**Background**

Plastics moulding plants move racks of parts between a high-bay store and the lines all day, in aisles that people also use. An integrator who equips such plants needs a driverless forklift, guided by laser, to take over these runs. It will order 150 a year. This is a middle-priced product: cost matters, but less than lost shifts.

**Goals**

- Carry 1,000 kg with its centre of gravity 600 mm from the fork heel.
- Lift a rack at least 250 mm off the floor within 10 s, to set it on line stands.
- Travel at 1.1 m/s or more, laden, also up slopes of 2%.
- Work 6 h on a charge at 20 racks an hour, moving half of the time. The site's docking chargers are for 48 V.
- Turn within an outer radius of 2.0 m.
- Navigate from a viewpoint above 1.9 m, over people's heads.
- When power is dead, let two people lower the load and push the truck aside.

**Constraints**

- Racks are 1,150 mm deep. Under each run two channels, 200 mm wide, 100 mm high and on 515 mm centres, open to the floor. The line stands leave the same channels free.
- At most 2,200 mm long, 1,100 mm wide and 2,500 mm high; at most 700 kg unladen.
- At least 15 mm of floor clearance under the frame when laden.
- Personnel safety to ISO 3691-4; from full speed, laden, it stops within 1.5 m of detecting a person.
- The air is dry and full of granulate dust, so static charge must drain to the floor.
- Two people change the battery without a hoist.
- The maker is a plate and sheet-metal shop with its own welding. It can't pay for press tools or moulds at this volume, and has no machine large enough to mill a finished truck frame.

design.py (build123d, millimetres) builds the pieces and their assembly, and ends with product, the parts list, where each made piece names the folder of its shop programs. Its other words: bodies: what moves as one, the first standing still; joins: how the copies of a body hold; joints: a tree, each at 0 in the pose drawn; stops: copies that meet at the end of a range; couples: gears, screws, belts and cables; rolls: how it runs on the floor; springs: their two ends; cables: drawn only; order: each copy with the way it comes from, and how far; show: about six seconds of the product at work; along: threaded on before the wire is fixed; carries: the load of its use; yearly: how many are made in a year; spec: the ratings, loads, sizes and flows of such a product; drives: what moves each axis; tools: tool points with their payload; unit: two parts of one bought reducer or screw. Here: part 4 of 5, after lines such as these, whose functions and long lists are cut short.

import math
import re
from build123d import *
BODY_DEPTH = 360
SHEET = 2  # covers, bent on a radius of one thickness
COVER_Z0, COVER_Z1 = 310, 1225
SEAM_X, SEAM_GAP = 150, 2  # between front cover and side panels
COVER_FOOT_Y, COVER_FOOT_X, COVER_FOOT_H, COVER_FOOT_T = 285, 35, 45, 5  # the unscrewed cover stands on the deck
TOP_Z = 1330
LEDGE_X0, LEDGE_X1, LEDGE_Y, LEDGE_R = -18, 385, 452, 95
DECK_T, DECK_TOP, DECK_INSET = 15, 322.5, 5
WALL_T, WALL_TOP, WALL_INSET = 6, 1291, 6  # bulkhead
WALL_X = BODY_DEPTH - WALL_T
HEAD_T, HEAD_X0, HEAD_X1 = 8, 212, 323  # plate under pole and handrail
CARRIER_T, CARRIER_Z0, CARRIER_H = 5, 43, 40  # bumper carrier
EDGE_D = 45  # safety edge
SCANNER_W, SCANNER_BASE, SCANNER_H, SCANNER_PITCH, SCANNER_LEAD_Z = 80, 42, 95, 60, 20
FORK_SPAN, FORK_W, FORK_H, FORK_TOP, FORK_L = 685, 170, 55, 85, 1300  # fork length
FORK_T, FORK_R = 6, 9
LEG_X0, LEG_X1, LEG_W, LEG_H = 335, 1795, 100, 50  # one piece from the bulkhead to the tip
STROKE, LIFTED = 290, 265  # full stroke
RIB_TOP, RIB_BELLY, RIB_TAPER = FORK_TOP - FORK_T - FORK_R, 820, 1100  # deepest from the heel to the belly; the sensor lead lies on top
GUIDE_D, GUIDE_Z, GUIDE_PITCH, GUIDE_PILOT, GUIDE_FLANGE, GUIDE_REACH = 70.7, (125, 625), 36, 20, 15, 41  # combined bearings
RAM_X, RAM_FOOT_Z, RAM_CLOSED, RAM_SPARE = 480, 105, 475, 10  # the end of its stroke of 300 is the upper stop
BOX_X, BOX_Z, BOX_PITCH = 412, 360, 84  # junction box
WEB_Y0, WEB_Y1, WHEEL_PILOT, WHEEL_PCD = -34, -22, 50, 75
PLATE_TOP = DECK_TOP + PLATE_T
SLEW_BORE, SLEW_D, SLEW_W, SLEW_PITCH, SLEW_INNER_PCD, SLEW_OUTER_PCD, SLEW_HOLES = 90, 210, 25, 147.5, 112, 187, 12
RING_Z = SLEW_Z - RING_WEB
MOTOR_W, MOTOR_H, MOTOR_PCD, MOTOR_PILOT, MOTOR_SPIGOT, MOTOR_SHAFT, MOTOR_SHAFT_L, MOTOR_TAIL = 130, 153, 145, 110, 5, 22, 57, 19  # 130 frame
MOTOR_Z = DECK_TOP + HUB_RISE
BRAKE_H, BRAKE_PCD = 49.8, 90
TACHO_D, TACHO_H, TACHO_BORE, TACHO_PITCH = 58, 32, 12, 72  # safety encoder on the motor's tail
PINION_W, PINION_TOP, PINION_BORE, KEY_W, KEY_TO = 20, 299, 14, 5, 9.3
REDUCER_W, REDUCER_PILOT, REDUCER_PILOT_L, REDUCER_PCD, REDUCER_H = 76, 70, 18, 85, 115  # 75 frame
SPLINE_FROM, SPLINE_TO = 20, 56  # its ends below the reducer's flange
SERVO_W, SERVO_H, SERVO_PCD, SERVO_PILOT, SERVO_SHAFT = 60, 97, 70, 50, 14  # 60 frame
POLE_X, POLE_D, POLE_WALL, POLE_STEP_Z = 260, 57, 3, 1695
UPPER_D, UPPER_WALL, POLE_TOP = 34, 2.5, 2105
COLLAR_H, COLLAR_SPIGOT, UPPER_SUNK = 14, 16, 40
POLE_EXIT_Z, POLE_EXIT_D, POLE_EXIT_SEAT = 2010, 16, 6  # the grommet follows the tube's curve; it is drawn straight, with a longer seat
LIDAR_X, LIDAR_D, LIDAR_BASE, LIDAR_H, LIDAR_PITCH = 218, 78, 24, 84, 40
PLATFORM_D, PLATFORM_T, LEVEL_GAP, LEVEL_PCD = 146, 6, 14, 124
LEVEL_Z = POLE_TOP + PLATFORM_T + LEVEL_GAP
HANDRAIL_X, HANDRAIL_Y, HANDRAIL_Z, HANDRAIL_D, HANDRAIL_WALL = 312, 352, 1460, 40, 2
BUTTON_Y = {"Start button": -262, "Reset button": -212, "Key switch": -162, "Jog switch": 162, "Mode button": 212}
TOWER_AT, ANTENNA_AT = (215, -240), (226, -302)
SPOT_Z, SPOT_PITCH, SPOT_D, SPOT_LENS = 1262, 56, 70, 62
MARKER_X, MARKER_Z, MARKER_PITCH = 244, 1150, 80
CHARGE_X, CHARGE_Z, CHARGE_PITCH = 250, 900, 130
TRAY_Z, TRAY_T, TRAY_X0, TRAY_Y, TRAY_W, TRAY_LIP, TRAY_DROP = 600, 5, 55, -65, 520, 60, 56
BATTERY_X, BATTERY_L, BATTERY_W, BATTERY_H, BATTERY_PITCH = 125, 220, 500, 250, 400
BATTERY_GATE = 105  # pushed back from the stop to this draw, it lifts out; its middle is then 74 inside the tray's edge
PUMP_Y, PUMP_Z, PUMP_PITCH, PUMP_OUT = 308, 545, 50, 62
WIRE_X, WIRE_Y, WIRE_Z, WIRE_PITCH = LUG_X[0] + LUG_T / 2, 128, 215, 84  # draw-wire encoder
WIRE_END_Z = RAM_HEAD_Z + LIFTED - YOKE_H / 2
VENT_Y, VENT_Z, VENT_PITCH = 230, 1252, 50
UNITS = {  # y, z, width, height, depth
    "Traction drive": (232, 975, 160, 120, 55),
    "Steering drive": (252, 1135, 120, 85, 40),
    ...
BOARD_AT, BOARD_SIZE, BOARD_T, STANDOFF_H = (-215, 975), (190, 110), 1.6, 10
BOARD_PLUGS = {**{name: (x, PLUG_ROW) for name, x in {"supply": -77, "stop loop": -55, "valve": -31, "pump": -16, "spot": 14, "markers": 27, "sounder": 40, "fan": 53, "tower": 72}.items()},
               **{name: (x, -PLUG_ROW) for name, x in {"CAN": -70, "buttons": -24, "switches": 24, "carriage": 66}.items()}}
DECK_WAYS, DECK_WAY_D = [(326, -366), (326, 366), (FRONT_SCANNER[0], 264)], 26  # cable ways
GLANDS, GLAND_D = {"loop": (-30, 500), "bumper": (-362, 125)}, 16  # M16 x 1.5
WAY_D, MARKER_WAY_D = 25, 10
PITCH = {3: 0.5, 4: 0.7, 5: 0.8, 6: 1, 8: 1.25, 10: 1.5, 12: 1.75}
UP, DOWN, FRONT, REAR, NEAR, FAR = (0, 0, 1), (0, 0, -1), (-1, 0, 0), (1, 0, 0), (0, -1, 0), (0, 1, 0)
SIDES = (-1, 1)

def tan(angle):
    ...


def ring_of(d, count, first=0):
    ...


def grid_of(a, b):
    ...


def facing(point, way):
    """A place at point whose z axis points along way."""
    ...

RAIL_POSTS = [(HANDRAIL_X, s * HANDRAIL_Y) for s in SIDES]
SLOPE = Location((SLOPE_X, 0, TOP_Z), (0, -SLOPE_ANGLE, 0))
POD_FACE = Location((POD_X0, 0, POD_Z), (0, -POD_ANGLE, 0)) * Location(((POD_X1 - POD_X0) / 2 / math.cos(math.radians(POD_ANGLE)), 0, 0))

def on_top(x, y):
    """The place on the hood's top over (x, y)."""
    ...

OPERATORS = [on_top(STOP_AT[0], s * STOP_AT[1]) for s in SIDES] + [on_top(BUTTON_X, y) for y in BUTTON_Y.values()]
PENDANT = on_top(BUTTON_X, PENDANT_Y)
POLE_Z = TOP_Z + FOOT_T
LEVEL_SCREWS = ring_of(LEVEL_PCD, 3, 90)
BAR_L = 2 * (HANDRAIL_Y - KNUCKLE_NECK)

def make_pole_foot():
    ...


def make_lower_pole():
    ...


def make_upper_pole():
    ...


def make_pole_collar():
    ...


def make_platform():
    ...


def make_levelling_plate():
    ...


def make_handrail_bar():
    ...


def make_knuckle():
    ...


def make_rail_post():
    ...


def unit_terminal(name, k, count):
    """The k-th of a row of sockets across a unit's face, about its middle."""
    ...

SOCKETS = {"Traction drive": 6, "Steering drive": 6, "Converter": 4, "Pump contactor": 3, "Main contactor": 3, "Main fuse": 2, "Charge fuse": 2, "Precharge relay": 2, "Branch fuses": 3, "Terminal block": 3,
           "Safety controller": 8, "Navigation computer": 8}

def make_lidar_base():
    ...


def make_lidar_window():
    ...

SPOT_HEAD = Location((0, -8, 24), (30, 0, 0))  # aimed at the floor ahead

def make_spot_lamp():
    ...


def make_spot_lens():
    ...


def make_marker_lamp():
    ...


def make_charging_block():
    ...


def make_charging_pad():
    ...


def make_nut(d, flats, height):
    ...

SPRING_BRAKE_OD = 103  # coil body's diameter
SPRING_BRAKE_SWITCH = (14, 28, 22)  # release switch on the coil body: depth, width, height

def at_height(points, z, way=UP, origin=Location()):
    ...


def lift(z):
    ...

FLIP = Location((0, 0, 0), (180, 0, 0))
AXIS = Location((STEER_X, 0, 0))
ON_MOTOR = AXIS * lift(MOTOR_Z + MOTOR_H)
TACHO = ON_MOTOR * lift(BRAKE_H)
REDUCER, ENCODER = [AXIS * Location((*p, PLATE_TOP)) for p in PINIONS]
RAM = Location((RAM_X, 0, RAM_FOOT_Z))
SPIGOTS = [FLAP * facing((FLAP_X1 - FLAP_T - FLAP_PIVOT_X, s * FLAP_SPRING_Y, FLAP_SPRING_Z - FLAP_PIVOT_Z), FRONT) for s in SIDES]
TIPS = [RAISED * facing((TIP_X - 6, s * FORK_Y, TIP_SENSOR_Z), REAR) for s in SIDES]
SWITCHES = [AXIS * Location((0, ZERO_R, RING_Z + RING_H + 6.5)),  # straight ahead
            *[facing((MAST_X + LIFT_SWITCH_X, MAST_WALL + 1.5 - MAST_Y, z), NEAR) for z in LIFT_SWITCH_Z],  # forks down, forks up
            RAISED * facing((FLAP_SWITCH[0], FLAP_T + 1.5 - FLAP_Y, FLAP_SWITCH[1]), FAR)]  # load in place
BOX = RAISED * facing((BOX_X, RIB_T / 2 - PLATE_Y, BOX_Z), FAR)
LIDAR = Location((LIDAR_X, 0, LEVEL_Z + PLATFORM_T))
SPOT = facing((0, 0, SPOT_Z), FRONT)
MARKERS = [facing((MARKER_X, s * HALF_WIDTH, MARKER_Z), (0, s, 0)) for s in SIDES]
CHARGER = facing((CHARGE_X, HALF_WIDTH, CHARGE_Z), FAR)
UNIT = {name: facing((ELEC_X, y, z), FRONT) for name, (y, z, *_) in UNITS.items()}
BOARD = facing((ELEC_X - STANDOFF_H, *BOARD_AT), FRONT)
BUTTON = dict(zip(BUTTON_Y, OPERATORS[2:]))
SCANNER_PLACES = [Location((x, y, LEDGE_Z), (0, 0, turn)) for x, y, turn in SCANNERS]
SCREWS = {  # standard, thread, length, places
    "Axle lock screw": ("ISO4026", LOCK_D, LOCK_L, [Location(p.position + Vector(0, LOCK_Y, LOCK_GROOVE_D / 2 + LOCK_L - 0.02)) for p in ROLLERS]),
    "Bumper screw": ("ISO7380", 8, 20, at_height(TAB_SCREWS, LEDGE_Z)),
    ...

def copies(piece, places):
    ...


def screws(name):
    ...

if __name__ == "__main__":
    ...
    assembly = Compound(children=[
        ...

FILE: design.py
        on_top(*ANTENNA_AT) * lift(-SHEET) * FLIP * make_nut(8, 13, 4),  # Antenna nut-1
        SPOT * make_spot_lamp(),  # Blue spot lamp-1
        SPOT * SPOT_HEAD * make_spot_lens(),  # Blue spot lamp lens-1
        *screws("Spot lamp screw"),  # Spot lamp screw
        *copies(make_marker_lamp(), MARKERS),  # Side lamp
        *screws("Side lamp screw"),  # Side lamp screw
        CHARGER * make_charging_block(),  # Charging plate-1
        *copies(make_charging_pad(), [CHARGER * Location((0, s * 40, 0)) for s in SIDES]),  # Charging pad
        *screws("Charging plate screw"),  # Charging plate screw

        Location((POLE_X, 0, TOP_Z)) * make_pole_foot(),  # Pole foot-1
        Location((POLE_X, 0, POLE_Z)) * make_lower_pole(),  # Lower pole-1
        Location((POLE_X, 0, POLE_STEP_Z - COLLAR_H)) * make_pole_collar(),  # Pole collar-1
        Location((POLE_X, 0, POLE_STEP_Z - UPPER_SUNK)) * make_upper_pole(),  # Upper pole-1
        Location((LIDAR_X, 0, POLE_TOP)) * make_platform(),  # Pole platform-1
        *screws("Pole screw"),  # Pole screw
        Location((LIDAR_X, 0, LEVEL_Z)) * make_levelling_plate(),  # Levelling plate-1
        *screws("Levelling screw"),  # Levelling screw
        *copies(make_nut(5, 8, 2.7), [p for z in (-PLATFORM_T - 2.7, 0) for p in at_height(LEVEL_SCREWS, z, UP, LIDAR)]),  # Levelling nut
        LIDAR * make_lidar_base(),  # Navigation lidar-1
        LIDAR * make_lidar_window(),  # Navigation lidar window-1
        *screws("Lidar screw"),  # Lidar screw
        facing((HANDRAIL_X, -BAR_L / 2, HANDRAIL_Z), FAR) * make_handrail_bar(),  # Handrail bar-1
        *copies(make_knuckle(), [Plane((x, y, HANDRAIL_Z), x_dir=DOWN, z_dir=(0, -y, 0)).location for x, y in RAIL_POSTS]),  # Handrail knuckle
        *copies(make_rail_post(), at_height(RAIL_POSTS, TOP_Z)),  # Handrail post
        *screws("Handrail screw"),  # Handrail screw
    ])


# ================================================================ product
BLACK, RED = "#24272d paint", "#ee2c1e paint"
BRIGHT_SCREWS = ("Cover screw", "Band screw", "Bumper screw")
S235, S355, DC01, C45, ALLOY = "mild steel S235", "structural steel S355", "steel DC01", "steel C45", "alloy steel 42CrMo4"
MADE = {  # material, finish
    **{name: (S235, BLACK) for name in ("Base plate", "Skirt sill", "Drive deck", "Head bracket", "Load flap", "Scanner guard", "Mast guard", "Mast tie", "Bumper carrier", "Bumper tab", "Castor carrier", "Fork nose",
                                        "Cover rail", "Battery tray", "Pole foot", "Lower pole", "Pole collar", "Upper pole", "Pole platform", "Handrail bar", "Handrail knuckle", "Skirt lug", "Spring spigot")},
    **{name: (S355, BLACK) for name in ("Skirt", "Skirt cheek", "Gusset", "Bulkhead", "Head plate", "Fork", "Carriage frame", "Leg", "Sling lug", "Foot plate", "Mast channel", "Roller plate", "Fork rib", "Yoke")},
    **{name: (DC01, BLACK) for name in ("Near side panel", "Far side panel", "Hood band", "Hood top", "Splash guard")},
    "Front cover": (DC01, RED),
    **{name: (S235, RED) for name in ("Cover foot", "Cover tongue")},
    **{name: (C45, "blackened steel") for name in ("Roller axle", "Wheel hub", "Slewing hub")},
    **{name: (ALLOY, "blackened steel") for name in ("Ring gear", "Steering pinion", "Pinion", "Cylinder pin")},
    **{name: (S235, "blackened steel") for name in ("Drive plate", "Castor shim", "Roller shim")},
    "Flap spring": ("stainless steel 304", "stainless steel"),
    "Handrail post": ("stainless steel 304", "stainless steel"),
    "Levelling plate": ("aluminium 5052-H32", "aluminium"),
    "Electrical plate": ("aluminium 5052-H32", "aluminium"),
    "Display pod": ("PA12", "black plastic"),
    "IO board": ("FR4", "green plastic"),
}


def thread(d, start, end, male=False, pitch=None):
    return {"male": male, "d": d, "pitch": pitch or PITCH[d], "from": list(start), "to": list(end)}


def threads(d, points, z0, z1):
    return [thread(d, (x, y, z0), (x, y, z1)) for x, y in points]


def bought(name, material, finish, grams, *screwed):
    return {"bought": name, "material": material, "finish": finish, "grams": grams, **({"threads": list(screwed)} if screwed else {})}


def each(name, *numbers):
    """Copies by their numbers; all of a screw's if none is given."""
    return [f"{name}-{k}" for k in numbers or range(1, len(SCREWS[name][3]) + 1)]


def one(*names):
    return [f"{name}-1" for name in names]


def two(*names):
    return [f"{name}-{k}" for name in names for k in (1, 2)]


def put(what, way=None, travel=60):
    return {"put": what, **({"from": [round(v, 4) for v in way], "travel": travel} if way else {})}


def normal(place):
    return tuple(Plane(place).z_dir)


def driven(name, *numbers):
    """The steps that drive a kind of screw home, one for each direction."""
    ways = {}
    for k in numbers or range(1, len(SCREWS[name][3]) + 1):
        ways.setdefault(tuple(round(v, 4) for v in normal(SCREWS[name][3][k - 1])), []).append(f"{name}-{k}")
    return [put(names, way, SCREWS[name][2] + 8) for way, names in ways.items()]


def group(name, *steps):
    return {"group": name, "steps": list(steps)}


def welded(*pairs):
    return [[a, b, "weld"] for a, b in pairs]


def hinge(name, on, at, axis, **more):
    return {"name": name, "type": "hinge", "on": on, "moves": name, "at": list(at), "axis": list(axis), **more}


GEARBOX = "vertical helical-bevel wheel gearbox 28:1, oil bath, taper roller output bearings"
SLEWING = "bolted crossed roller bearing 90 x 210 x 25, static 76.8 kN, sealed, with grease holes in the inner ring"
TRACTION = "servo motor 48 V 1570 W, 5 N m, 3000 rpm, 130 frame, 22 mm shaft and a tail shaft, with incremental magnetic encoder"
SAFE_SPEED = "safety encoder 24 V, sin/cos, PL d, keyed 12 mm hollow shaft"
STEERING = "servo motor 48 V 400 W, 1.27 N m, 3000 rpm, 60 frame, with absolute encoder"
PLANETARY = "planetary reducer 35:1, 75 frame, 140 N m, radial 4.1 kN, shaft DIN 5480 W22 x 1.25"
ABSOLUTE = "multiturn absolute safety encoder 24 V, SSI and sin/cos, PL d, with bearing flange and 14 mm keyed shaft"
BRAKE = "spring-applied brake 8 N m, 24 V, bore 19, 103 x 49.8, flange, lockable hand release, release monitoring switch with changeover contact"
CASTOR = "spring-loaded swivel castor with swing arm, top plate 135 x 110, 100 x 36 electrically conductive polyurethane, 400 kg, spring 136 N/mm, 68.5 mm free, 200 high at 750 N"
CYLINDER = "hydraulic cylinder 40/25 x 300, eye ends for 20 mm pins, 180 bar"
COMBINED = "combined mast bearing 70.7 with screw-on flange, radial 11 kN"
SCANNER = "safety laser scanner 24 V 6 W, PL d, 270 degrees, 5 m field, 80 x 80 x 95, with lead and plug"
TOP_LIDAR = "navigation lidar 24 V 8 W, 360 degrees, 60 m, Ethernet"
DISPLAY = "touch display 8 inch 24 V 7 W"
STOP = "emergency stop operator 22 mm, 40 mm mushroom head, twist release"
TOWER = "LED signal tower 60 mm 24 V 3 W, three tiers"
BLUE = "blue LED warning spot lamp 24 V 6 W with stirrup"
GLAND = "cable gland M16 x 1.5, cable 4.5 to 10 mm, nylon, IP68"
CHARGING = "two-pole charging contact plate 60 V 60 A"
M22 = thread(22, (0, 0, -13), (0, 0, 0), True, 1.5)
G14 = thread(13.2, (0, 0, -10), (0, 0, 0), True, 1.337)
SHAFT_END = thread(5, (0, 0, PINION_TOP - PLATE_TOP - PINION_W + 0.5), (0, 0, PINION_TOP - PLATE_TOP - PINION_W + 14.5))
BOUGHT = {
    "Bumper safety edge": bought("pressure-sensitive safety edge 45 mm, two-channel, preformed, self-adhesive foot", "rubber EPDM", "#2e3138 rubber", 1900),
    "Obstacle scanner": bought(SCANNER, "aluminium", "#4a5a66 paint", 420, *threads(4, [(s * SCANNER_PITCH / 2, 0) for s in SIDES], 0, 10)),
    "Obstacle scanner window": bought(SCANNER, "PC", "black plastic", 110),
    "Load roller": bought("pallet truck load roller 80 x 66, polyurethane on steel, for 6204 bearings, 600 kg", "polyurethane on steel", "#a8261e plastic", 950),
    "Roller bearing outer ring": {"bought": "BEARING 6204"},
    "Roller bearing inner ring": {"bought": "BEARING 6204"},
    "Roller spacer": bought("shim rings DIN 988 20 x 28, a pack of 2.5", "spring steel", "steel", 6),
    "Steering pinion washer": bought("shaft end washer M8, 30 x 5, hardened", "steel", "blackened steel", 26),
    "Pinion washer": bought("penny washer M5, 20 x 1.2", "steel", "zinc steel", 3),
    "Castor plate": bought(CASTOR, "zinc steel", "zinc steel", 1030),
    "Castor fork": bought(CASTOR, "zinc steel", "zinc steel", 1400),
    "Castor arm": bought(CASTOR, "zinc steel", "zinc steel", 640),
    "Castor spring": bought(CASTOR, "spring steel", "yellow paint", 220),
    "Castor wheel": bought(CASTOR, "polyurethane on aluminium", "#c8551e plastic", 450),
    "Gearbox case": bought(GEARBOX, "cast iron", "black paint", 15500, *threads(8, ring_of(SLEW_OUTER_PCD, SLEW_HOLES), RING_Z, RING_Z - 14)),
    "Gearbox input pinion": bought(GEARBOX, "case-hardened steel", "steel", 420),
    "Gearbox bevel shaft": bought(GEARBOX, "case-hardened steel", "steel", 1000),
    "Gearbox output shaft": bought(GEARBOX, "case-hardened steel", "steel", 2500, *threads(10, ring_of(WHEEL_PCD, 6), WEB_Y1, -8)),
    "Gearbox bearing cone": bought(GEARBOX, "bearing steel", "ground steel", 140),
    "Gearbox bearing cup": bought(GEARBOX, "bearing steel", "ground steel", 85),
    "Gearbox lip seal": bought(GEARBOX, "rubber NBR", "black rubber", 12),
    "Drive tyre": bought("polyurethane tread 230 x 85, 93 Shore A, 1120 kg, cast onto the hub by a wheel maker", "polyurethane", "#dd6a1a plastic", 1350),
    "Slewing bearing outer ring": bought(SLEWING, "bearing steel", "ground steel", 2900),
    "Slewing bearing inner ring": bought(SLEWING, "bearing steel", "ground steel", 2000, *threads(8, ring_of(SLEW_INNER_PCD, SLEW_HOLES), SLEW_W, 0)),
    "Grease nipple": bought("grease nipple DIN 71412 A M6 x 1", "steel", "zinc steel", 3, thread(6, (0, 0, -5.5), (0, 0, 0), True)),
    "Traction motor": bought(TRACTION, "aluminium", "black paint", 5200, *threads(5, ring_of(BRAKE_PCD, 3, 90), MOTOR_H, MOTOR_H - 14)),
    "Traction motor rotor": bought(TRACTION, "steel", "steel", 2600),
    "Brake": bought(BRAKE, "mild steel S235", "zinc steel", 1570, *threads(4, [(s * TACHO_PITCH / 2, 0) for s in SIDES], BRAKE_H, BRAKE_H - 10)),
    "Brake armature": bought(BRAKE, "mild steel S235", "nitrided grey steel", 348),
    "Brake leads": bought(BRAKE, "copper wire in silicone", "red silicone", 0.31),
    "Brake release switch": bought(BRAKE, "PBT", "grey plastic", 25),
    "Brake disc": bought(BRAKE, "steel hub, aluminium disc with linings", "black", 144),
    "Traction encoder": bought(SAFE_SPEED, "aluminium", "#33373d paint", 190),
    "Traction encoder sleeve": bought(SAFE_SPEED, "stainless steel", "steel", 85),
    "Steering reducer": bought(PLANETARY, "steel", "#5c6168 paint", 1900, *threads(5, ring_of(SERVO_PCD, 4, 45), REDUCER_H, REDUCER_H - 12)),
    "Steering reducer output": bought(PLANETARY, "steel", "steel", 950, thread(8, (0, 0, -SPLINE_TO), (0, 0, 19 - SPLINE_TO))),
    "Steering reducer input": bought(PLANETARY, "steel", "steel", 560),
    "Steering motor": bought(STEERING, "aluminium", "black paint", 950),
    "Steering motor rotor": bought(STEERING, "steel", "steel", 380),
    "Steering encoder": bought(ABSOLUTE, "aluminium", "#33373d paint", 420),
    "Steering encoder shaft": bought(ABSOLUTE, "stainless steel", "steel", 170, SHAFT_END),
    "Proximity switch": bought("inductive proximity switch M8 x 1, 24 V PNP, 3 mm range", "brass", "nickel", 16, thread(8, (0, 0, 0), (0, 0, 45), True, 1)),
    "Switch nut": {"bought": "ISO4035 M8x1"},
    "Mast roller stud": bought(COMBINED, "steel", "steel", 710, *threads(10, grid_of(GUIDE_PITCH, GUIDE_PITCH), 0, GUIDE_FLANGE)),
    "Mast roller": bought(COMBINED, "bearing steel", "ground steel", 430),
    "Eye bolt": bought("eye bolt DIN580 M8, 140 kg, steel C15E, zinc-plated", "forged steel C15E", "zinc steel", 47, thread(8, (0, 0, -13), (0, 0, 0), True)),
    "Flap shoulder screw": bought("shoulder screw 8 x 10, M6, ISO 7379, 12.9", "steel", "blackened steel", 11, thread(6, (0, 0, -2.6), (0, 0, -11), True)),
    "Fork tip sensor": bought("photoelectric sensor M18 x 1, 24 V PNP, diffuse, 400 mm", "PBT", "#8c1c1c plastic", 25, thread(18, (0, 0, -40), (0, 0, 0), True, 1)),
    "Tip sensor nut": bought("sensor nut M18 x 1", "brass", "nickel", 8, thread(18, (0, 0, 0), (0, 0, 4), False, 1)),
    "Junction box": bought("sensor junction box 24 V, three M12 ports", "PBT", "#3a3f46 plastic", 120),
    "Lift cylinder barrel": bought(CYLINDER, "steel", BLACK, 3132, *[thread(13.2, (x, 0, 35), (x, 0, 23), False, 1.337) for x in (46, RAM_CLOSED - 101)]),
    "Lift cylinder rod": bought(CYLINDER, "steel, hard chromed", "chrome", 2041),
    "Hose burst valve": bought("hose burst valve in an elbow G 1/4, 350 bar", "steel", "zinc steel", 110, G14),
    "Cylinder breather": bought("breather plug G 1/4", "brass", "brass", 30, G14),
    "Hose fitting": bought("straight hose fitting G 1/4, 350 bar", "steel", "zinc steel", 45, G14),
    "Pin circlip": {**bought("shaft circlip DIN 471 20 x 1.2, groove 19 x 1.3", "spring steel", "blackened steel", 1.3), "flexible": True},
    "Hydraulic power pack": bought("hydraulic power pack 48 V 800 W, 3 l/min, relief valve 120 bar, check valve, 24 V lowering solenoid with 4 l/min flow regulator, manual lowering, 1 l tank", "steel", "#5c6168 paint", 9500,
                                   thread(13.2, (-PUMP_OUT, -50, 0), (-PUMP_OUT, -38, 0), False, 1.337), *[thread(8, (0, s * PUMP_PITCH / 2, 0), (-18, s * PUMP_PITCH / 2, 0)) for s in SIDES]),
    "Height encoder": bought("draw-wire absolute encoder 24 V, 1000 mm, CANopen, with bus terminator", "aluminium", "#33373d paint", 480),
    **{name: bought(f"push-in rubber grommet for a {hole} mm hole in a {wall} mm wall", "rubber EPDM", "black rubber", grams) for name, hole, wall, grams in (
        ("Grommet", WAY_D, WALL_T, 4), ("Deck grommet", DECK_WAY_D, DECK_T, 7), ("Head grommet", WAY_D, HEAD_T, 4), ("Pole grommet", POLE_EXIT_D, UPPER_WALL, 1))},
    "Cable gland": bought(GLAND, "PA6", "black plastic", 3.3, thread(GLAND_D, (0, 0, 1), (0, 0, -7), True, 1.5)),
    "Cable gland seal": bought(GLAND, "rubber", "black rubber", 1),
    "Cable gland dome nut": bought(GLAND, "PA6", "black plastic", 2.1),
    "Battery": bought("LiFePO4 battery 48 V 60 Ah with BMS, thermistors and keyed plug, steel case", "steel", "#2c4f86 paint", 34000),
    "Traction drive": bought("servo drive 48 V, 50 A, 150 A peak, 24 V logic supply, CANopen, safe torque off", "aluminium", "#2b2e33 paint", 1300),
    "Steering drive": bought("servo drive 48 V, 15 A, 45 A peak, 24 V logic supply, CANopen, safe torque off", "aluminium", "#2b2e33 paint", 520),
    "Converter": bought("isolated DC-DC converter 48 V to 24 V 240 W, fused", "aluminium", "aluminium", 480),
    "Pump contactor": bought("DC contactor 48 V 60 A, 24 V coil", "PA6", "black plastic", 220),
    "Main contactor": bought("DC contactor 48 V 150 A, 24 V coil, mirror contact", "PA6", "black plastic", 430),
    "Main fuse": bought("fuse holder with 125 A 80 V fuse", "PA6", "#c8551e plastic", 120),
    "Charge fuse": bought("fuse holder with 80 A 80 V fuse", "PA6", "#c8551e plastic", 100),
    "Precharge relay": bought("precharge relay 80 V 10 A, 24 V coil, with fused 22 ohm 50 W resistor", "PA6", "black plastic", 140),
    "Branch fuses": bought("three-way fuse holder with 40 A, 20 A and 10 A 80 V fuses", "PA6", "#c8551e plastic", 90),
    "Terminal block": bought("0 V distribution terminal block 150 A", "PA6", "grey plastic", 260),
    "Safety controller": bought("safety controller 24 V 8 W, two-channel inputs, two encoder inputs for safe speed and angle, monitored two-pole outputs", "PC", "#e8c21a plastic", 600),
    "Navigation computer": bought("fanless navigation computer 24 V 25 W, Ethernet, two CAN ports and WLAN", "aluminium", "#8f979f paint", 1400),
    "Board standoff": bought("hexagon standoff M3 x 10, male-female", "brass", "nickel", 2, thread(3, (0, 0, -6), (0, 0, 0), True), thread(3, (0, 0, STANDOFF_H), (0, 0, STANDOFF_H - 7))),
    "Sounder": bought("warning sounder 24 V 3 W", "ABS", "black plastic", 90),
    "Fan": bought("fan 60 x 25, 24 V 2 W", "PBT", "black plastic", 60),
    "Display": bought(DISPLAY, "PC-ABS", "#3d434d plastic", 520),
    "Display glass": bought(DISPLAY, "glass", "#c9d3e4 plastic", 90),
    "Emergency stop button": bought(STOP, "PA6", "#e8c21a plastic", 14, M22),
    "Emergency stop head": bought(STOP, "PA6", "red plastic", 14),
    "Start button": bought("push button operator 22 mm, green, lit 24 V", "PA6", "#19c48a plastic", 16, M22),
    "Reset button": bought("push button operator 22 mm, white", "PA6", "white plastic", 16, M22),
    "Mode button": bought("push button operator 22 mm, white, latching", "PA6", "white plastic", 16, M22),
    "Key switch": bought("key switch operator 22 mm with key", "zinc", "chrome", 60, M22),
    "Jog switch": bought("selector switch operator 22 mm, 3 positions, spring return", "PA6", "black plastic", 20, M22),
    "Contact block": bought("screw-on holder M22 with two switch contact blocks 60 V 6 A", "PA6", "grey plastic", 32, thread(22, (0, 0, -12), (0, 0, 0), False, 1.5)),
    "Pendant socket": bought("panel socket M22, 8 poles, with dust cap, for a joystick pendant with enabling switch", "brass", "nickel", 45, M22),
    "Pendant socket nut": bought("lock nut M22 x 1.5", "brass", "nickel", 10, thread(22, (0, 0, 0), (0, 0, 5), False, 1.5)),
    "Signal tower": bought(TOWER, "PC", "#2c2a33 plastic", 210, M22),
    "Signal tower lens": bought(TOWER, "PC", "#e0392c plastic", 60),
    "Tower nut": bought("panel nut M22 x 1.5", "PA6", "black plastic", 4, thread(22, (0, 0, 0), (0, 0, 8), False, 1.5)),
    "Antenna": bought("WLAN rod antenna with M8 x 1 stud", "TPU", "black plastic", 35, thread(8, (0, 0, -12), (0, 0, 0), True, 1)),
    "Antenna nut": {"bought": "ISO4035 M8x1"},
    "Blue spot lamp": bought(BLUE, "aluminium", "black paint", 280, *threads(5, [(s * SPOT_PITCH / 2, 0) for s in SIDES], 0, 6)),
    "Blue spot lamp lens": bought(BLUE, "PC", "#2a3cff plastic", 30),
    "Side lamp": bought("amber LED side marker lamp 24 V 1 W", "PC", "#e0641e plastic", 40, *threads(4, [(0, s * MARKER_PITCH / 2) for s in SIDES], 0, 9)),
    "Charging plate": bought(CHARGING, "PA6-GF30", "black plastic", 240, *threads(6, [(0, s * CHARGE_PITCH / 2) for s in SIDES], 0, 11)),
    "Charging pad": bought(CHARGING, "copper", "copper", 160),
    "Levelling nut": {"bought": "ISO4035 M5"},
    "Navigation lidar": bought(TOP_LIDAR, "aluminium", "#6d7580 paint", 260, *threads(4, grid_of(LIDAR_PITCH, LIDAR_PITCH), 0, 10)),
    "Navigation lidar window": bought(TOP_LIDAR, "PC", "#6e2238 plastic", 160),
}


def terminal(place, x=0, y=0, z=0, way=UP):
    """A point of the piece at place, and the way in which a cable leaves it."""
    at = place * facing((x, y, z), way)
    return at.position, Plane(at).z_dir


def socket(name, row, k, aside=0):
    _, _, _, height, depth = UNITS[name]
    return terminal(UNIT[name], unit_terminal(name, k, SOCKETS[name]), (row - 0.5) * height / 2 + aside, depth)


def board_plug(name, aside=0):
    return terminal(BOARD, BOARD_PLUGS[name][0] + aside, BOARD_PLUGS[name][1], BOARD_T)


def battery_socket(y):
    return terminal(Location((BATTERY_X, TRAY_Y, TRAY_Z)), -13, y, 226)


def motor_phase(k):
    return terminal(MOTOR, 20 * k, -MOTOR_W / 2 - 26, 99, NEAR)


def scanner_lead(k):
    return terminal(SCANNER_PLACES[k], 0, SCANNER_W / 2 + 3, SCANNER_LEAD_Z, FAR)


def contacts(place):
    return terminal(place, 0, 5, -SHEET - 45)[0], Vector(DOWN)


def cable(d, finish, start, end, moves, body="chassis", then=()):
    """moves: "x240" runs to that coordinate, a bare letter to the end's, and "yz" goes both ways at once. Bends have a radius of 3.75 d."""
    corners = [start[0]]
    for move in moves.split():
        to = {axis: float(value) if value else getattr(end[0], axis.upper()) for axis, value in re.findall(r"([xyz])([-\d.]*)", move)}
        corners.append(Vector(*[to.get(axis, old) for axis, old in zip("xyz", corners[-1])]))
    ways = [(b - a).normalized() for a, b in zip(corners, corners[1:])]
    points = [(corners[0], ways[0])]
    for corner, u, v in zip(corners[1:], ways, ways[1:]):
        reach = 3.75 * d * tan(u.get_angle(v) / 2)
        points += [(corner - u * reach, u), (corner + v * reach, v)]
    points.append((corners[-1], ways[-1]))
    return {"d": d, "finish": finish, "through": [[body, [round(c, 2) for c in p], [round(c, 4) for c in way]] for p, way in points] + list(then)}


PLUS, MINUS, MOTOR_LEAD, FEEDBACK, BUS, SAFE, SIGNAL = ("red rubber", "black rubber", "#e8761e rubber", "#2f8f4a rubber", "#6b3fa0 rubber", "#e8c21a rubber", "grey rubber")
PACK, MOTOR, SERVO = Location((WALL_X, PUMP_Y, PUMP_Z)), AXIS * lift(MOTOR_Z), REDUCER * lift(REDUCER_H)
LOOP_TOP = (Vector(BOX_X, GLANDS["loop"][0], 440), Vector(UP))
BOX_PLUG = terminal(BOX, z=40)[0]
LOOP = [["chassis", [BOX_X, -65, 215], list(NEAR)], ["lift", [BOX_X, -100, BOX_PLUG.Z - 36], list(UP)], ["lift", list(BOX_PLUG), list(NEAR)]]
TIP_LEAD = f"z{FORK_TOP - FORK_T - 2 + LIFTED} x710 x750y{{0}}193z{RIB_TOP + 2 + LIFTED} x{LEG_X1 + 1} x1812y{{0}}228 x1838yz x"  # under the heel, along the rib's top, and between leg and nose

# Rails
#   48 V: battery (LiFePO4, 60 Ah, 180 A for 10 s) > 125 A fuse > main contactor > traction drive (40 A, 120 A peak) > motor, all on singles of 16 mm2.
#         The precharge relay bridges the main contactor with 22 ohm for 1 s first (2.3 A); the contactor closes when both drives report a charged link.
#         Branches: main contactor > 40 A fuse > pump contactor > pump motor (22 A, 6 mm2); main contactor > 20 A fuse > steering drive (11 A, 22 A peak, 2.5 mm2);
#         125 A fuse > 10 A fuse > converter (2.5 mm2). 0 V returns through the terminal block; the frame floats.
#         Its static charge bleeds off through the conductive treads of both castors, which their springs keep on the floor; the castors' seats and threads are masked from the powder.
#         Charging plate (60 A) > 80 A fuse > the battery's charging socket, on two singles of 16 mm2; the BMS keeps it dead until the charger is docked.
#   24 V: converter (10 A, switched by the key) > IO board (1.6 A), safety controller with scanners, encoders and brake (2.4 A), computer, lidar and display (1.7 A), the logic of both drives (0.6 A).
#   24 V safe: through two contacts of the safety controller, which reads it back, to the IO board's outputs for lowering valve and pump contactor.
#         Both coils lie between a common high-side switch and a low-side switch of their own, and the board reads each back; one shorted switch moves nothing, and is found.
#   5 V: the IO board's own regulator (0.1 A).
# Loads and inputs
#   Traction and steering motor: their drives, orange cables; their own encoders: the same drives, green cables.
#   Lowering valve (0.5 A), pump contactor, spot lamp, side lamps, tower, sounder and fan: IO board outputs, each limited to 1.9 A and shut off when hot, grey cables.
#   Start, jog, the straight-ahead switch, the two end switches of the lift, and through the hanging loop the fork tip sensors and the load switch: IO board inputs, grey cables.
#   Both stop buttons, reset, mode, pendant, bumper, the three scanners and the safety encoders of traction and steering: safety controller, yellow cables. It picks the scanners' fields by speed
#   and steering angle, works precharge relay and main contactor, and drops both drives' torque, the 24 V safe rail and both poles of the brake (1 A).
#   The brake's release switch: both its contacts to the safety controller, yellow cable. Before each start it must report the brake closed, and open once the coil is on;
#   with the hand release left locked, or a stuck switch, the drives get no torque.
#   CANopen, violet cables, one line with a terminator at each end: IO board > computer > safety controller > steering drive > traction drive > height encoder, which takes its 24 V from it.
#   The battery has the computer's second CAN port. Lidar, display, antenna: computer, black cables.
#   Looms are tied every 150 mm and the fork leads are bedded in sealant; ties, sealant, the plugs' shells and the slack at the side panels are left out
CABLES = [
    # 48 V
    cable(8, PLUS, battery_socket(104), socket("Main fuse", 0, 0), "z865 x150yz x"),
    cable(8, MINUS, battery_socket(122), socket("Terminal block", 0, 0), "z905 x150yz x"),
    cable(8, PLUS, socket("Main fuse", 1, 0), socket("Main contactor", 0, 2), "x250 yz x"),
    cable(8, PLUS, socket("Main contactor", 1, 0), socket("Traction drive", 1, 5), "x250 yz x"),
    cable(8, MINUS, socket("Terminal block", 1, 0), socket("Traction drive", 1, 4), "x250 y x"),
    cable(6, PLUS, socket("Main contactor", 1, 1), socket("Branch fuses", 0, 0), "x240 z1080 x265yz x"),
    cable(6, PLUS, socket("Main contactor", 1, 2, 3), socket("Branch fuses", 0, 1), "x240 z1070 yz x"),
    cable(6, PLUS, socket("Main fuse", 1, 1), socket("Branch fuses", 0, 2), "x285 yz x"),
    cable(4, PLUS, socket("Branch fuses", 1, 1), socket("Steering drive", 0, 0), "x290 z1195 y z x"),
    cable(4, MINUS, socket("Terminal block", 1, 1), socket("Steering drive", 0, 1), "x250 z1060 x255y z x"),
    cable(6, PLUS, socket("Branch fuses", 1, 0), socket("Pump contactor", 0, 2), "x260 z1070 yz x"),
    cable(6, PLUS, socket("Pump contactor", 0, 0), terminal(PACK, -PUMP_OUT - 25, -20, 217), "x235 y215 z880 xy z"),
    cable(6, MINUS, socket("Terminal block", 0, 2), terminal(PACK, -PUMP_OUT - 25, 20, 217), "x280 z895 y xz795 z"),
    cable(4, PLUS, socket("Branch fuses", 1, 2), socket("Converter", 0, 3), "x260 yz x"),
    cable(4, MINUS, socket("Terminal block", 1, 2), socket("Converter", 0, 2), "x280 z1065 y z x"),
    cable(4, PLUS, socket("Main contactor", 0, 1), socket("Precharge relay", 0, 0), "x255 y-60 yz x"),
    cable(4, PLUS, socket("Precharge relay", 1, 0), socket("Main contactor", 1, 2, -3), "x225 y z x"),
    cable(8, PLUS, terminal(CHARGER, 0, 5, -8, DOWN), socket("Charge fuse", 1, 0), "y360 x150 y130 x240 yz x"),
    cable(8, PLUS, socket("Charge fuse", 0, 0), battery_socket(164), "x165 xy z"),
    cable(8, MINUS, terminal(CHARGER, 0, -5, -8, DOWN), battery_socket(184), "y245 xy z"),
    # motors and their encoders
    cable(8, MOTOR_LEAD, socket("Traction drive", 0, 3), motor_phase(1), "x250 z578 xy-125 z y"),
    cable(8, MOTOR_LEAD, socket("Traction drive", 0, 2), motor_phase(0), "x228 z578 xy-125 z y"),
    cable(8, MOTOR_LEAD, socket("Traction drive", 0, 1), motor_phase(-1), "x206 z578 xy-125 z y"),
    cable(6, FEEDBACK, socket("Traction drive", 0, 4), terminal(MOTOR, 0, -MOTOR_W / 2 - 16, 138, NEAR), "x205 y340 x325 z860 y222 z y-106 x y"),
    cable(7, MOTOR_LEAD, socket("Steering drive", 0, 3), terminal(SERVO, -SERVO_W / 2 - 14, 0, 58, FRONT), "x220 z x160y x"),
    cable(6, FEEDBACK, socket("Steering drive", 0, 4), terminal(SERVO, -SERVO_W / 2 - 12, 0, 86, FRONT), "x225 x185z y x"),
    # 24 V
    cable(5, PLUS, socket("Converter", 1, 0), board_plug("supply"), "x275 z1085 y z x"),
    cable(5, PLUS, socket("Converter", 1, 3), socket("Safety controller", 1, 0), "x250 yz x"),
    cable(5, PLUS, socket("Converter", 1, 2), socket("Navigation computer", 1, 0), "x265 z1215 y-110 yz x"),
    cable(4, PLUS, socket("Converter", 0, 0), socket("Steering drive", 1, 3), "x290 yz x"),
    cable(4, PLUS, socket("Converter", 0, 1), socket("Traction drive", 1, 1), "x270 y z x"),
    cable(4, SIGNAL, socket("Converter", 1, 1), contacts(BUTTON["Key switch"]), "x295 z1220 y xz1240 z"),
    # CAN
    cable(4, BUS, socket("Navigation computer", 0, 0), board_plug("CAN"), "x275 z1060 x285yz x"),
    cable(4, BUS, socket("Navigation computer", 1, 1), socket("Safety controller", 1, 7), "x255 yz x"),
    cable(4, BUS, socket("Safety controller", 1, 1), socket("Steering drive", 1, 5), "x245 y x280z x"),
    cable(4, BUS, socket("Steering drive", 0, 5), socket("Traction drive", 1, 3), "x275 yz x"),
    cable(4, BUS, socket("Traction drive", 0, 5), terminal(facing((BODY_DEPTH, WIRE_Y, WIRE_Z), REAR), 0, 47, 40, FAR), "x275 z910 x335y215 z380 y x z"),
    cable(4, BUS, socket("Navigation computer", 0, 2), battery_socket(140), "x265 y-125 z890 y x z"),
    # safety
    cable(4, SAFE, socket("Safety controller", 0, 0, 3), socket("Main contactor", 0, 0), "x235 yz x"),
    cable(4, SAFE, socket("Safety controller", 0, 0, -3), socket("Precharge relay", 1, 1), "x255 yz x"),
    cable(4, SAFE, socket("Safety controller", 0, 1), socket("Traction drive", 1, 2), "x215 y260 x270 yz x"),
    cable(4, SAFE, socket("Safety controller", 1, 2), socket("Steering drive", 1, 4), "x240 y x275z x"),
    cable(5, SAFE, socket("Safety controller", 0, 7, 3), board_plug("stop loop"), "x245 yz x"),
    cable(4, SAFE, socket("Safety controller", 1, 3), contacts(OPERATORS[1]), "x250 z1205 x y z"),
    cable(4, SAFE, socket("Safety controller", 1, 6), contacts(OPERATORS[0]), "x255 xy z"),
    cable(4, SAFE, socket("Safety controller", 1, 4, 3), contacts(BUTTON["Mode button"]), "x255 xy z"),
    cable(4, SAFE, socket("Safety controller", 1, 5), contacts(BUTTON["Reset button"]), "x185 xy z"),
    cable(5, SAFE, socket("Safety controller", 1, 4, -3), (terminal(PENDANT, z=-13)[0], Vector(DOWN)), "x250 xy z"),
    cable(5, SAFE, socket("Safety controller", 0, 2), terminal(TACHO, 0, TACHO_D / 2 + 12, TACHO_H / 2, FAR), "x195 y260 z xy105 y"),
    cable(5, SAFE, socket("Safety controller", 0, 3), terminal(ENCODER, z=58), "x180 y260 z480 x185y222 z430 xy z"),
    cable(4, SAFE, socket("Safety controller", 0, 7, -3), terminal(ON_MOTOR, 0, -66, 29, NEAR), "x255 z925 y-375 z450 y-115 x z y"),
    cable(4, SAFE, socket("Safety controller", 0, 6, -3), terminal(ON_MOTOR, SPRING_BRAKE_OD / 2 + SPRING_BRAKE_SWITCH[0] / 2, -SPRING_BRAKE_SWITCH[1] / 2, 30, NEAR), "x230 z935 y-384 xz y"),
    cable(5, SAFE, socket("Safety controller", 0, 4, 3), scanner_lead(1), "x245 z1175 y366 x326 z240 x305y335z195 z y"),
    cable(5, SAFE, socket("Safety controller", 0, 5), scanner_lead(0), "x240 y-370 x323 z240 x305y-335z195 z y"),
    cable(5, SAFE, socket("Safety controller", 0, 4, -3), scanner_lead(2), "x190 z1060 y240 z350 x110y264 x50 z195 x115y z x"),
    cable(5, SAFE, socket("Safety controller", 0, 6, 3), terminal(lift(CARRIER_Z0 + CARRIER_H / 2), LEDGE_X1, 2 - LEDGE_Y - CARRIER_T - EDGE_D / 2, 0, REAR), "x245 z910 y-362 x326 z125 x405 z y x"),
    # IO board
    cable(4, SIGNAL, board_plug("valve"), terminal(PACK, -2 * PUMP_OUT - 52, -18, 0, FRONT), "x295 z880 y x155 z x"),
    cable(4, SIGNAL, board_plug("pump"), socket("Pump contactor", 1, 2), "x270 z1075 y5 yz x"),
    cable(4, SIGNAL, board_plug("spot"), terminal(SPOT, z=-12, way=DOWN), "x245 z1230 y x50 z x"),
    cable(4, SIGNAL, board_plug("markers", 2.2), terminal(MARKERS[0], way=DOWN), "x270 y-325 xy-345z y"),
    cable(4, SIGNAL, board_plug("markers", -2.2), terminal(MARKERS[1], way=DOWN), "x315 z1075 y360 x z y"),
    cable(4, SIGNAL, board_plug("sounder"), terminal(facing((WALL_X, -VENT_Y, VENT_Z), FRONT), z=34), "x280 z1125 yz x"),
    cable(4, SIGNAL, board_plug("fan"), terminal(facing((WALL_X, VENT_Y, VENT_Z), FRONT), 30, 0, 12, REAR), "x310 z1075 y155 z x y"),
    cable(4, SIGNAL, board_plug("tower"), terminal(on_top(*TOWER_AT), z=-13, way=DOWN), "x270 z1225 x y z"),
    cable(4, SIGNAL, board_plug("buttons", 2.5), contacts(BUTTON["Start button"]), "x260 xz1125 y z"),
    cable(4, SIGNAL, board_plug("buttons", -2.5), contacts(BUTTON["Jog switch"]), "x295 z1080 y x z"),
    cable(4, SIGNAL, board_plug("switches", -4.6), terminal(SWITCHES[0], z=52), "x315 z890 y230 xz385 y z"),
    cable(4, SIGNAL, board_plug("switches"), terminal(SWITCHES[1], z=52), "x315 z890 y-352z865 z450 y-312.5 x z y"),
    cable(4, SIGNAL, board_plug("switches", 4.6), terminal(SWITCHES[2], z=52), "x320 z880 x305y-358z865 z450 y-307.5 x z y"),
    cable(6, SIGNAL, board_plug("carriage"), LOOP_TOP, "x295 y-345 z580 y z500 x z", then=LOOP),
    # computer
    cable(6, MINUS, socket("Navigation computer", 1, 2), terminal(LIDAR, -78, 0, 14, FRONT), "x265 z1205 yz1245 z2010 x180 x132z2042 x116z2085 z x"),
    cable(5, MINUS, socket("Navigation computer", 1, 3), terminal(POD_FACE, 10, 0, -14.5, FRONT), "x260 z1220 yz1255 x88 z1322.4 xz"),
    cable(4, MINUS, socket("Navigation computer", 1, 7), terminal(on_top(*ANTENNA_AT), z=-12, way=DOWN), "x265 xyz1275 z"),
    # on the carriage
    cable(4, SIGNAL, terminal(BOX, 33, 20, 16, REAR), terminal(TIPS[0], z=-40, way=DOWN), "x520 y-201 " + TIP_LEAD.format("-"), "lift"),
    cable(4, SIGNAL, terminal(BOX, 33, -20, 16, REAR), terminal(TIPS[1], z=-40, way=DOWN), "x530 y201 " + TIP_LEAD.format(""), "lift"),
    cable(4, SIGNAL, terminal(BOX, 33, 0, 16, REAR), terminal(SWITCHES[3], z=52), "x500 y-250 z x y", "lift"),
    # pressure hose, and the height encoder's wire
    cable(12, MINUS, terminal(PACK, -PUMP_OUT, -74, 0, NEAR), terminal(RAM, 0, 55, 78), "y z450 x z"),

    {"d": 0.8, "finish": "stainless steel", "through": [["chassis", [WIRE_X, WIRE_Y, WIRE_Z + 47], list(UP)], ["lift", [WIRE_X, WIRE_Y, WIRE_END_Z - 5], list(UP)]]},
]
PAIR, FOUR = (1, 2), (1, 2, 3, 4)
SIDE_NAMES = ("near", "far")
SLOPE_UP = normal(SLOPE)
SLOPE_DOWN = normal(SLOPE * FLIP)
CARRIAGE_WELDED = [*two("Roller plate", "Fork rib", "Fork", "Fork nose", "Yoke"), "Carriage frame-1"]
GEARBOX_PARTS = [*one("Gearbox case", "Gearbox input pinion", "Gearbox bevel shaft", "Gearbox output shaft", "Gearbox lip seal"), *two("Gearbox bearing cone", "Gearbox bearing cup")]

ORDER = [
    group("chassis weldment", put(["Bulkhead-1"]), put(two("Leg"), DOWN, 80), put(two("Mast channel"), REAR, 130), put(two("Foot plate"), UP, 130), put(two("Sling lug"), REAR), put(["Mast guard-1"], NEAR), put(["Mast guard-2"], FAR), put(two("Gusset"), FRONT, 100),
          put(["Drive deck-1"], FRONT, 380), put(two("Castor carrier"), DOWN, 220), put(["Skirt cheek-1"], NEAR), put(["Skirt cheek-2"], FAR), put(["Base plate-1"], FRONT, 420), put(each("Skirt lug", *FOUR), FRONT),
          put(two("Head bracket"), FRONT, 150), put(["Head plate-1"], UP), put(two("Scanner guard"), UP, 130)),
    put(["@chassis weldment"]),
    *[step for k in FOUR for step in (
        group(f"load roller {k}", put([f"Load roller-{k}"]), *[put([f"Roller bearing outer ring-{n}", f"Roller bearing inner ring-{n}"], way, 20) for n, way in ((2 * k - 1, FAR), (2 * k, NEAR))]),
        put([f"@load roller {k}"], UP, 90))],
    put(each("Roller spacer", *range(1, 9)), UP), put(each("Roller axle", 1, 2), NEAR, 120), put(each("Roller axle", 3, 4), FAR, 120), *driven("Axle lock screw"),
    *[step for k in PAIR for step in (
        group(f"castor {k}", put([f"Castor {part}-{k}" for part in ("plate", "fork", "arm", "spring", "wheel")]), put([f"Castor shim-{k}"], UP, 20)), put([f"@castor {k}"], DOWN, 220))],
    *driven("Castor screw, thread lock"),
    {"put": ["Splash guard-1"], "path": [[0, 0, 35], [-120, 0, 0]]}, *driven("Splash guard screw"),
    *[put([f"Obstacle scanner-{k}", f"Obstacle scanner window-{k}"], way, 120) for k, way in ((1, NEAR), (2, FAR), (3, FRONT))], *driven("Scanner screw"),
    group("bumper weldment", put(["Bumper carrier-1"]), put(each("Bumper tab", *range(1, 7)), UP)),
    group("bumper", put(["@bumper weldment"]), put(["Bumper safety edge-1"], FRONT, 460)),
    put(["@bumper"], DOWN, 90), *driven("Bumper screw"),
    group("steering gear", put(one("Steering reducer", "Steering reducer output", "Steering reducer input")), put(["Steering pinion-1"], DOWN), put(["Steering pinion washer-1"], DOWN, 20), *driven("Steering pinion screw, thread lock")),
    group("drive wheel", put(["Wheel hub-1"]), put(["Drive tyre-1"], NEAR, 100)),
    group("drive module", put(GEARBOX_PARTS), put(["@drive wheel"], NEAR, 110), *driven("Wheel screw"), put(["Ring gear-1"], UP), put(one("Slewing bearing outer ring", "Slewing bearing inner ring"), UP),
          *driven("Ring gear screw"), *driven("Zero flag screw"), put(["Slewing hub-1"], UP), *driven("Slewing ring screw"), *driven("Grease way plug"), put(["Grease nipple-1"], UP, 20),
          put(["Drive plate-1"], UP), *driven("Hub screw"),
          put(["Proximity switch-1"], UP), put(["Switch nut-1"], UP), put(one("Traction motor", "Traction motor rotor"), UP, 90), *driven("Motor screw"), put(one("Brake", "Brake armature", "Brake disc", "Brake leads", "Brake release switch"), UP), *driven("Brake screw"),
          put(one("Traction encoder", "Traction encoder sleeve"), UP), *driven("Traction encoder screw"),
          put(["@steering gear"], UP, 90), *driven("Reducer screw"), put(one("Steering motor", "Steering motor rotor"), UP), *driven("Servo screw"),
          put(one("Steering encoder", "Steering encoder shaft"), UP, 90), *driven("Steering encoder screw"), {"put": ["Pinion-1"], "path": [[0, 0, -21], [0, 80, 0]]}, put(["Pinion washer-1"], DOWN, 20), *driven("Pinion screw, thread lock")),
    {"put": ["@drive module"], "path": [[0, 0, 345], [-420, 0, 0]]}, *driven("Drive plate screw"),
    put(each("Grommet", 1, 2, 3), REAR, 20), put(two("Cable gland", "Cable gland seal", "Cable gland dome nut"), REAR, 20), put(each("Deck grommet", 1, 2, 3), UP, 25), put(["Head grommet-1"], DOWN, 20),
    put(["Height encoder-1"], REAR), *driven("Height encoder screw, thread lock"),
    group("power pack", put(["Hydraulic power pack-1"]), put(["Hose fitting-1"], NEAR, 30)), put(["@power pack"], FRONT, 380), *driven("Power pack screw, thread lock"),
    group("cylinder", put(one("Lift cylinder barrel", "Lift cylinder rod")), put(one("Hose burst valve", "Cylinder breather"), FAR, 30)),
    put(["@cylinder"], UP, 100), put(["Cylinder pin-1"], REAR, 80), put(["Pin circlip-1"], FRONT, 15),
    group("carriage weldment", put(two("Fork")), put(two("Roller plate"), DOWN, 660), put(two("Fork rib"), DOWN, 560), put(two("Fork nose"), DOWN), put(["Carriage frame-1"], UP, 100), put(two("Yoke"), UP, 100)),
    group("flap weldment", put(["Load flap-1"]), put(two("Spring spigot"), normal(SPIGOTS[0]), 20)),
    group("carriage", put(["@carriage weldment"]),
          *[step for ks, way in (((1, 2), NEAR), ((3, 4), FAR)) for step in (put(each("Roller shim", *ks), way, 20), put(each("Mast roller stud", *ks) + each("Mast roller", *ks), way, 30))], *driven("Guide screw"),
          put(two("Eye bolt"), UP, 30), put(["Junction box-1"], FAR), *driven("Junction box screw"), put(["Proximity switch-4"], FAR), put(["Switch nut-4"], FAR), *driven("Spring seat screw"),
          put(two("Flap spring"), REAR, 30), put(["@flap weldment"], REAR, 100), put(each("Flap shoulder screw", 1, 3), NEAR, 30), put(each("Flap shoulder screw", 2, 4), FAR, 30),
          put(two("Fork tip sensor"), REAR), put(two("Tip sensor nut"), FRONT, 45)),
    put(["@carriage"], UP, 780), put(["Cylinder pin-2"], REAR, 80), put(["Pin circlip-2"], FRONT, 15), put(["Mast tie-1"], UP, 120), *driven("Mast tie screw"), *driven("Wire anchor screw"),
    put(each("Proximity switch", 2, 3), NEAR), put(each("Switch nut", 2, 3), NEAR),  # they stand in the way of the rollers' studs, so they follow the carriage, and are set 1.5 from its rollers
    {"put": ["Battery tray-1"], "path": [[0, 0, 30], [-380, 0, 0]]}, *driven("Tray screw, thread lock"),
    group("electrics", put(["Electrical plate-1"]), put(one(*UNITS), FRONT, 30), *driven("Unit screw"), put(each("Board standoff", *range(1, 7)), FRONT, 20), put(["IO board-1"], FRONT, 30), *driven("Board screw")),
    put(["@electrics"], FRONT, 380), *driven("Electrical plate screw"), put(one("Sounder", "Fan"), FRONT, 200), *driven("Sounder screw"), *driven("Fan screw"),
    group("hood weldment", put(["Hood top-1"]), put(["Hood band-1"], FRONT, 180)),
    group("hood", put(["@hood weldment"]), put(["Display pod-1"], UP), *driven("Pod screw"), put(one("Display", "Display glass"), normal(POD_FACE), 40), *driven("Display screw"),
          put(two("Emergency stop button", "Emergency stop head"), SLOPE_UP, 30), put(one(*BUTTON_Y), SLOPE_UP, 30), put(each("Contact block", *range(1, 8)), SLOPE_DOWN, 30),
          put(["Pendant socket-1"], SLOPE_UP, 30), put(["Pendant socket nut-1"], SLOPE_DOWN, 30),
          put(one("Signal tower", "Signal tower lens"), UP, 30), put(["Antenna-1"], UP, 30), put(one("Tower nut", "Antenna nut"), DOWN, 30), put(one("Blue spot lamp", "Blue spot lamp lens"), FRONT), *driven("Spot lamp screw")),
    put(["@hood"], UP, 150),
    group("pole weldment", put(["Upper pole-1"]), put(["Pole platform-1"], UP), put(["Pole collar-1"], DOWN), put(["Lower pole-1"], DOWN, 80), put(["Pole foot-1"], DOWN)),
    put(["@pole weldment"], UP), put(["Pole grommet-1"], FRONT, 20), *[{"put": each("Pole screw", *ks), "path": [[0, 0, 30], [0, s * 120, 0]]} for ks, s in (((1, 3), -1), ((2, 4), 1))],
    *driven("Levelling screw"), put(each("Levelling nut", 1, 2, 3), UP, 30),
    group("lidar", put(["Levelling plate-1"]), put(one("Navigation lidar", "Navigation lidar window"), UP), *driven("Lidar screw")),
    put(["@lidar"], UP), put(each("Levelling nut", 4, 5, 6), UP, 20),
    group("handrail weldment", put(["Handrail bar-1"]), put(["Handrail knuckle-1"], NEAR), put(["Handrail knuckle-2"], FAR)),
    put(two("Handrail post"), UP), {"put": ["@handrail weldment"], "path": [[0, 0, 20], [100, 0, 0]]}, *driven("Handrail screw"),
    *[group(f"{side} side weldment", put([f"{side.title()} side panel-1"]), put([f"Cover rail-{k}"], way)) for k, side, way in zip(PAIR, SIDE_NAMES, (FAR, NEAR))],
    group("near side", put(["@near side weldment"]), put(["Side lamp-1"], NEAR), *driven("Side lamp screw", 1, 2)),
    group("far side", put(["@far side weldment"]), put(["Side lamp-2"], FAR), *driven("Side lamp screw", 3, 4), put(["Charging plate-1", *two("Charging pad")], FAR), *driven("Charging plate screw")),
    *[{"put": [f"@{side} side"], "path": [[30, 0, 0], [0, s * 60, 0]]} for side, s in zip(SIDE_NAMES, SIDES)], *driven("Hood screw, thread lock"), *driven("Band screw"),
    {"put": ["Battery-1"], "path": [[-BATTERY_GATE, 0, 0], [0, 0, 40], [-250, 0, 0]]}, *driven("Battery screw, thread lock"),
    group("skirt weldment", put(["Skirt-1"]), put(["Skirt sill-1"], DOWN)),
    {"put": ["@skirt weldment"], "path": [[-15, 0, 0], [0, 0, 10], [-160, 0, 0]]}, *driven("Skirt screw"),
    group("cover weldment", put(["Front cover-1"]), put(two("Cover foot", "Cover tongue"), REAR)),
    {"put": ["@cover weldment"], "turn": {"at": [COVER_FOOT_X, 0, COVER_Z1 + SEAM_GAP], "axis": list(FAR), "angle": 2}, "path": [[0, 0, -18], [-220, 0, 0]]}, *driven("Cover screw"),
]

product = {
    "name": "Laser navigation forklift AGV",
    "yearly": 150,
    "pieces": {
        **{name: {"folder": name.lower().replace(" ", "_"), "material": material, "finish": finish} for name, (material, finish) in MADE.items()},
        **BOUGHT,
        **{name: {"bought": f"TAPPING {d}x{length}" if standard == "TAPPING" else f"{standard} M{d}x{length}", **({"finish": "zinc steel"} if name in BRIGHT_SCREWS else {})}
           for name, (standard, d, length, _) in SCREWS.items()},
    },
    "bodies": {
        "chassis": ["Base plate-1"],
        "steering": [*one("Gearbox case", "Gearbox lip seal", "Ring gear", "Slewing bearing outer ring", "Zero flag screw"), *two("Gearbox bearing cup"), *each("Ring gear screw")],
        "traction": [*one("Gearbox output shaft", "Wheel hub", "Drive tyre"), *two("Gearbox bearing cone"), *each("Wheel screw")],
        "bevel shaft": ["Gearbox bevel shaft-1"],
        "traction rotor": one("Gearbox input pinion", "Traction motor rotor", "Brake disc", "Traction encoder sleeve"),
        "steering pinion": one("Steering pinion", "Steering reducer output", "Steering pinion washer", "Steering pinion screw, thread lock"),
        "steering rotor": one("Steering reducer input", "Steering motor rotor"),
        "encoder pinion": one("Pinion", "Steering encoder shaft", "Pinion washer", "Pinion screw, thread lock"),
        "lift": [*CARRIAGE_WELDED, *each("Roller shim", *FOUR), *each("Mast roller stud", *FOUR), *each("Guide screw"), *each("Flap shoulder screw", *FOUR), *two("Eye bolt", "Flap spring", "Spring seat screw", "Fork tip sensor", "Tip sensor nut", "Junction box screw"),
                 "Junction box-1", "Wire anchor screw-1", "Proximity switch-4", "Switch nut-4", "Lift cylinder rod-1", "Cylinder pin-2", "Pin circlip-2"],
        "load flap": ["Load flap-1", *two("Spring spigot")],
        **{f"mast roller {k}": [f"Mast roller-{k}"] for k in FOUR},
        **{f"load roller {k}": [f"Load roller-{k}", *each("Roller bearing outer ring", 2 * k - 1, 2 * k)] for k in FOUR},
        **{f"{side} castor swivel": [f"Castor fork-{k}", f"Castor spring-{k}"] for k, side in zip(PAIR, SIDE_NAMES)},
        **{f"{side} castor springing": [f"Castor arm-{k}"] for k, side in zip(PAIR, SIDE_NAMES)},
        **{f"{side} castor wheel": [f"Castor wheel-{k}"] for k, side in zip(PAIR, SIDE_NAMES)},
    },
    "joins": [
        # MAG fillet welds, behind the drive plate from below only; TIG on hood, cover and skirt
        *welded(one("Base plate", "Bulkhead"), one("Drive deck", "Bulkhead"), one("Skirt sill", "Skirt")),
        *[join for k in PAIR for join in welded(
            (f"Leg-{k}", "Bulkhead-1"), (f"Sling lug-{k}", f"Mast channel-{k}"), (f"Mast guard-{k}", f"Mast channel-{k}"), (f"Leg-{k}", f"Mast channel-{k}"), (f"Mast channel-{k}", "Bulkhead-1"), (f"Leg-{k}", "Foot plate-1"), (f"Leg-{k}", "Foot plate-2"),
            (f"Head bracket-{k}", "Bulkhead-1"), (f"Head bracket-{k}", "Head plate-1"), (f"Scanner guard-{k}", f"Skirt cheek-{k}"), (f"Scanner guard-{k}", "Base plate-1"),
            *[(f"Gusset-{k}", other) for other in ("Bulkhead-1", "Drive deck-1", f"Leg-{k}", f"Castor carrier-{k}")], (f"Skirt lug-{k}", "Base plate-1"), (f"Skirt lug-{k + 2}", "Drive deck-1"),
            *[(f"Skirt cheek-{k}", other) for other in ("Bulkhead-1", "Drive deck-1", "Base plate-1", f"Castor carrier-{k}")],
            (f"Cover foot-{k}", "Front cover-1"), (f"Cover tongue-{k}", "Front cover-1"), (f"Spring spigot-{k}", "Load flap-1"),
            (f"Fork-{k}", f"Roller plate-{k}"), (f"Fork-{k}", f"Fork rib-{k}"), *[(f"{other}-{k}", f"Fork nose-{k}") for other in ("Fork", "Roller plate", "Fork rib")],
            (f"Roller plate-{k}", "Carriage frame-1"), (f"Fork rib-{k}", "Carriage frame-1"),
            (f"Roller plate-{k}", "Yoke-1"), (f"Roller plate-{k}", "Yoke-2"), (f"Cover rail-{k}", f"{SIDE_NAMES[k - 1].title()} side panel-1"), (f"Handrail knuckle-{k}", "Handrail bar-1"))],
        *welded(*[(tab, "Bumper carrier-1") for tab in each("Bumper tab", *range(1, 7))]),
        *welded(one("Hood top", "Hood band")),
        *welded(one("Pole foot", "Lower pole"), one("Lower pole", "Pole collar"), one("Pole collar", "Upper pole"), one("Upper pole", "Pole platform")),
        ["Bumper safety edge-1", "Bumper carrier-1", "glue"],
        ["Drive tyre-1", "Wheel hub-1", "glue"],  # it is cast onto the blasted, primed rim, to which it bonds as it cures
        *[[f"Roller bearing outer ring-{n}", f"Load roller-{(n + 1) // 2}", "press"] for n in range(1, 9)],
    ],
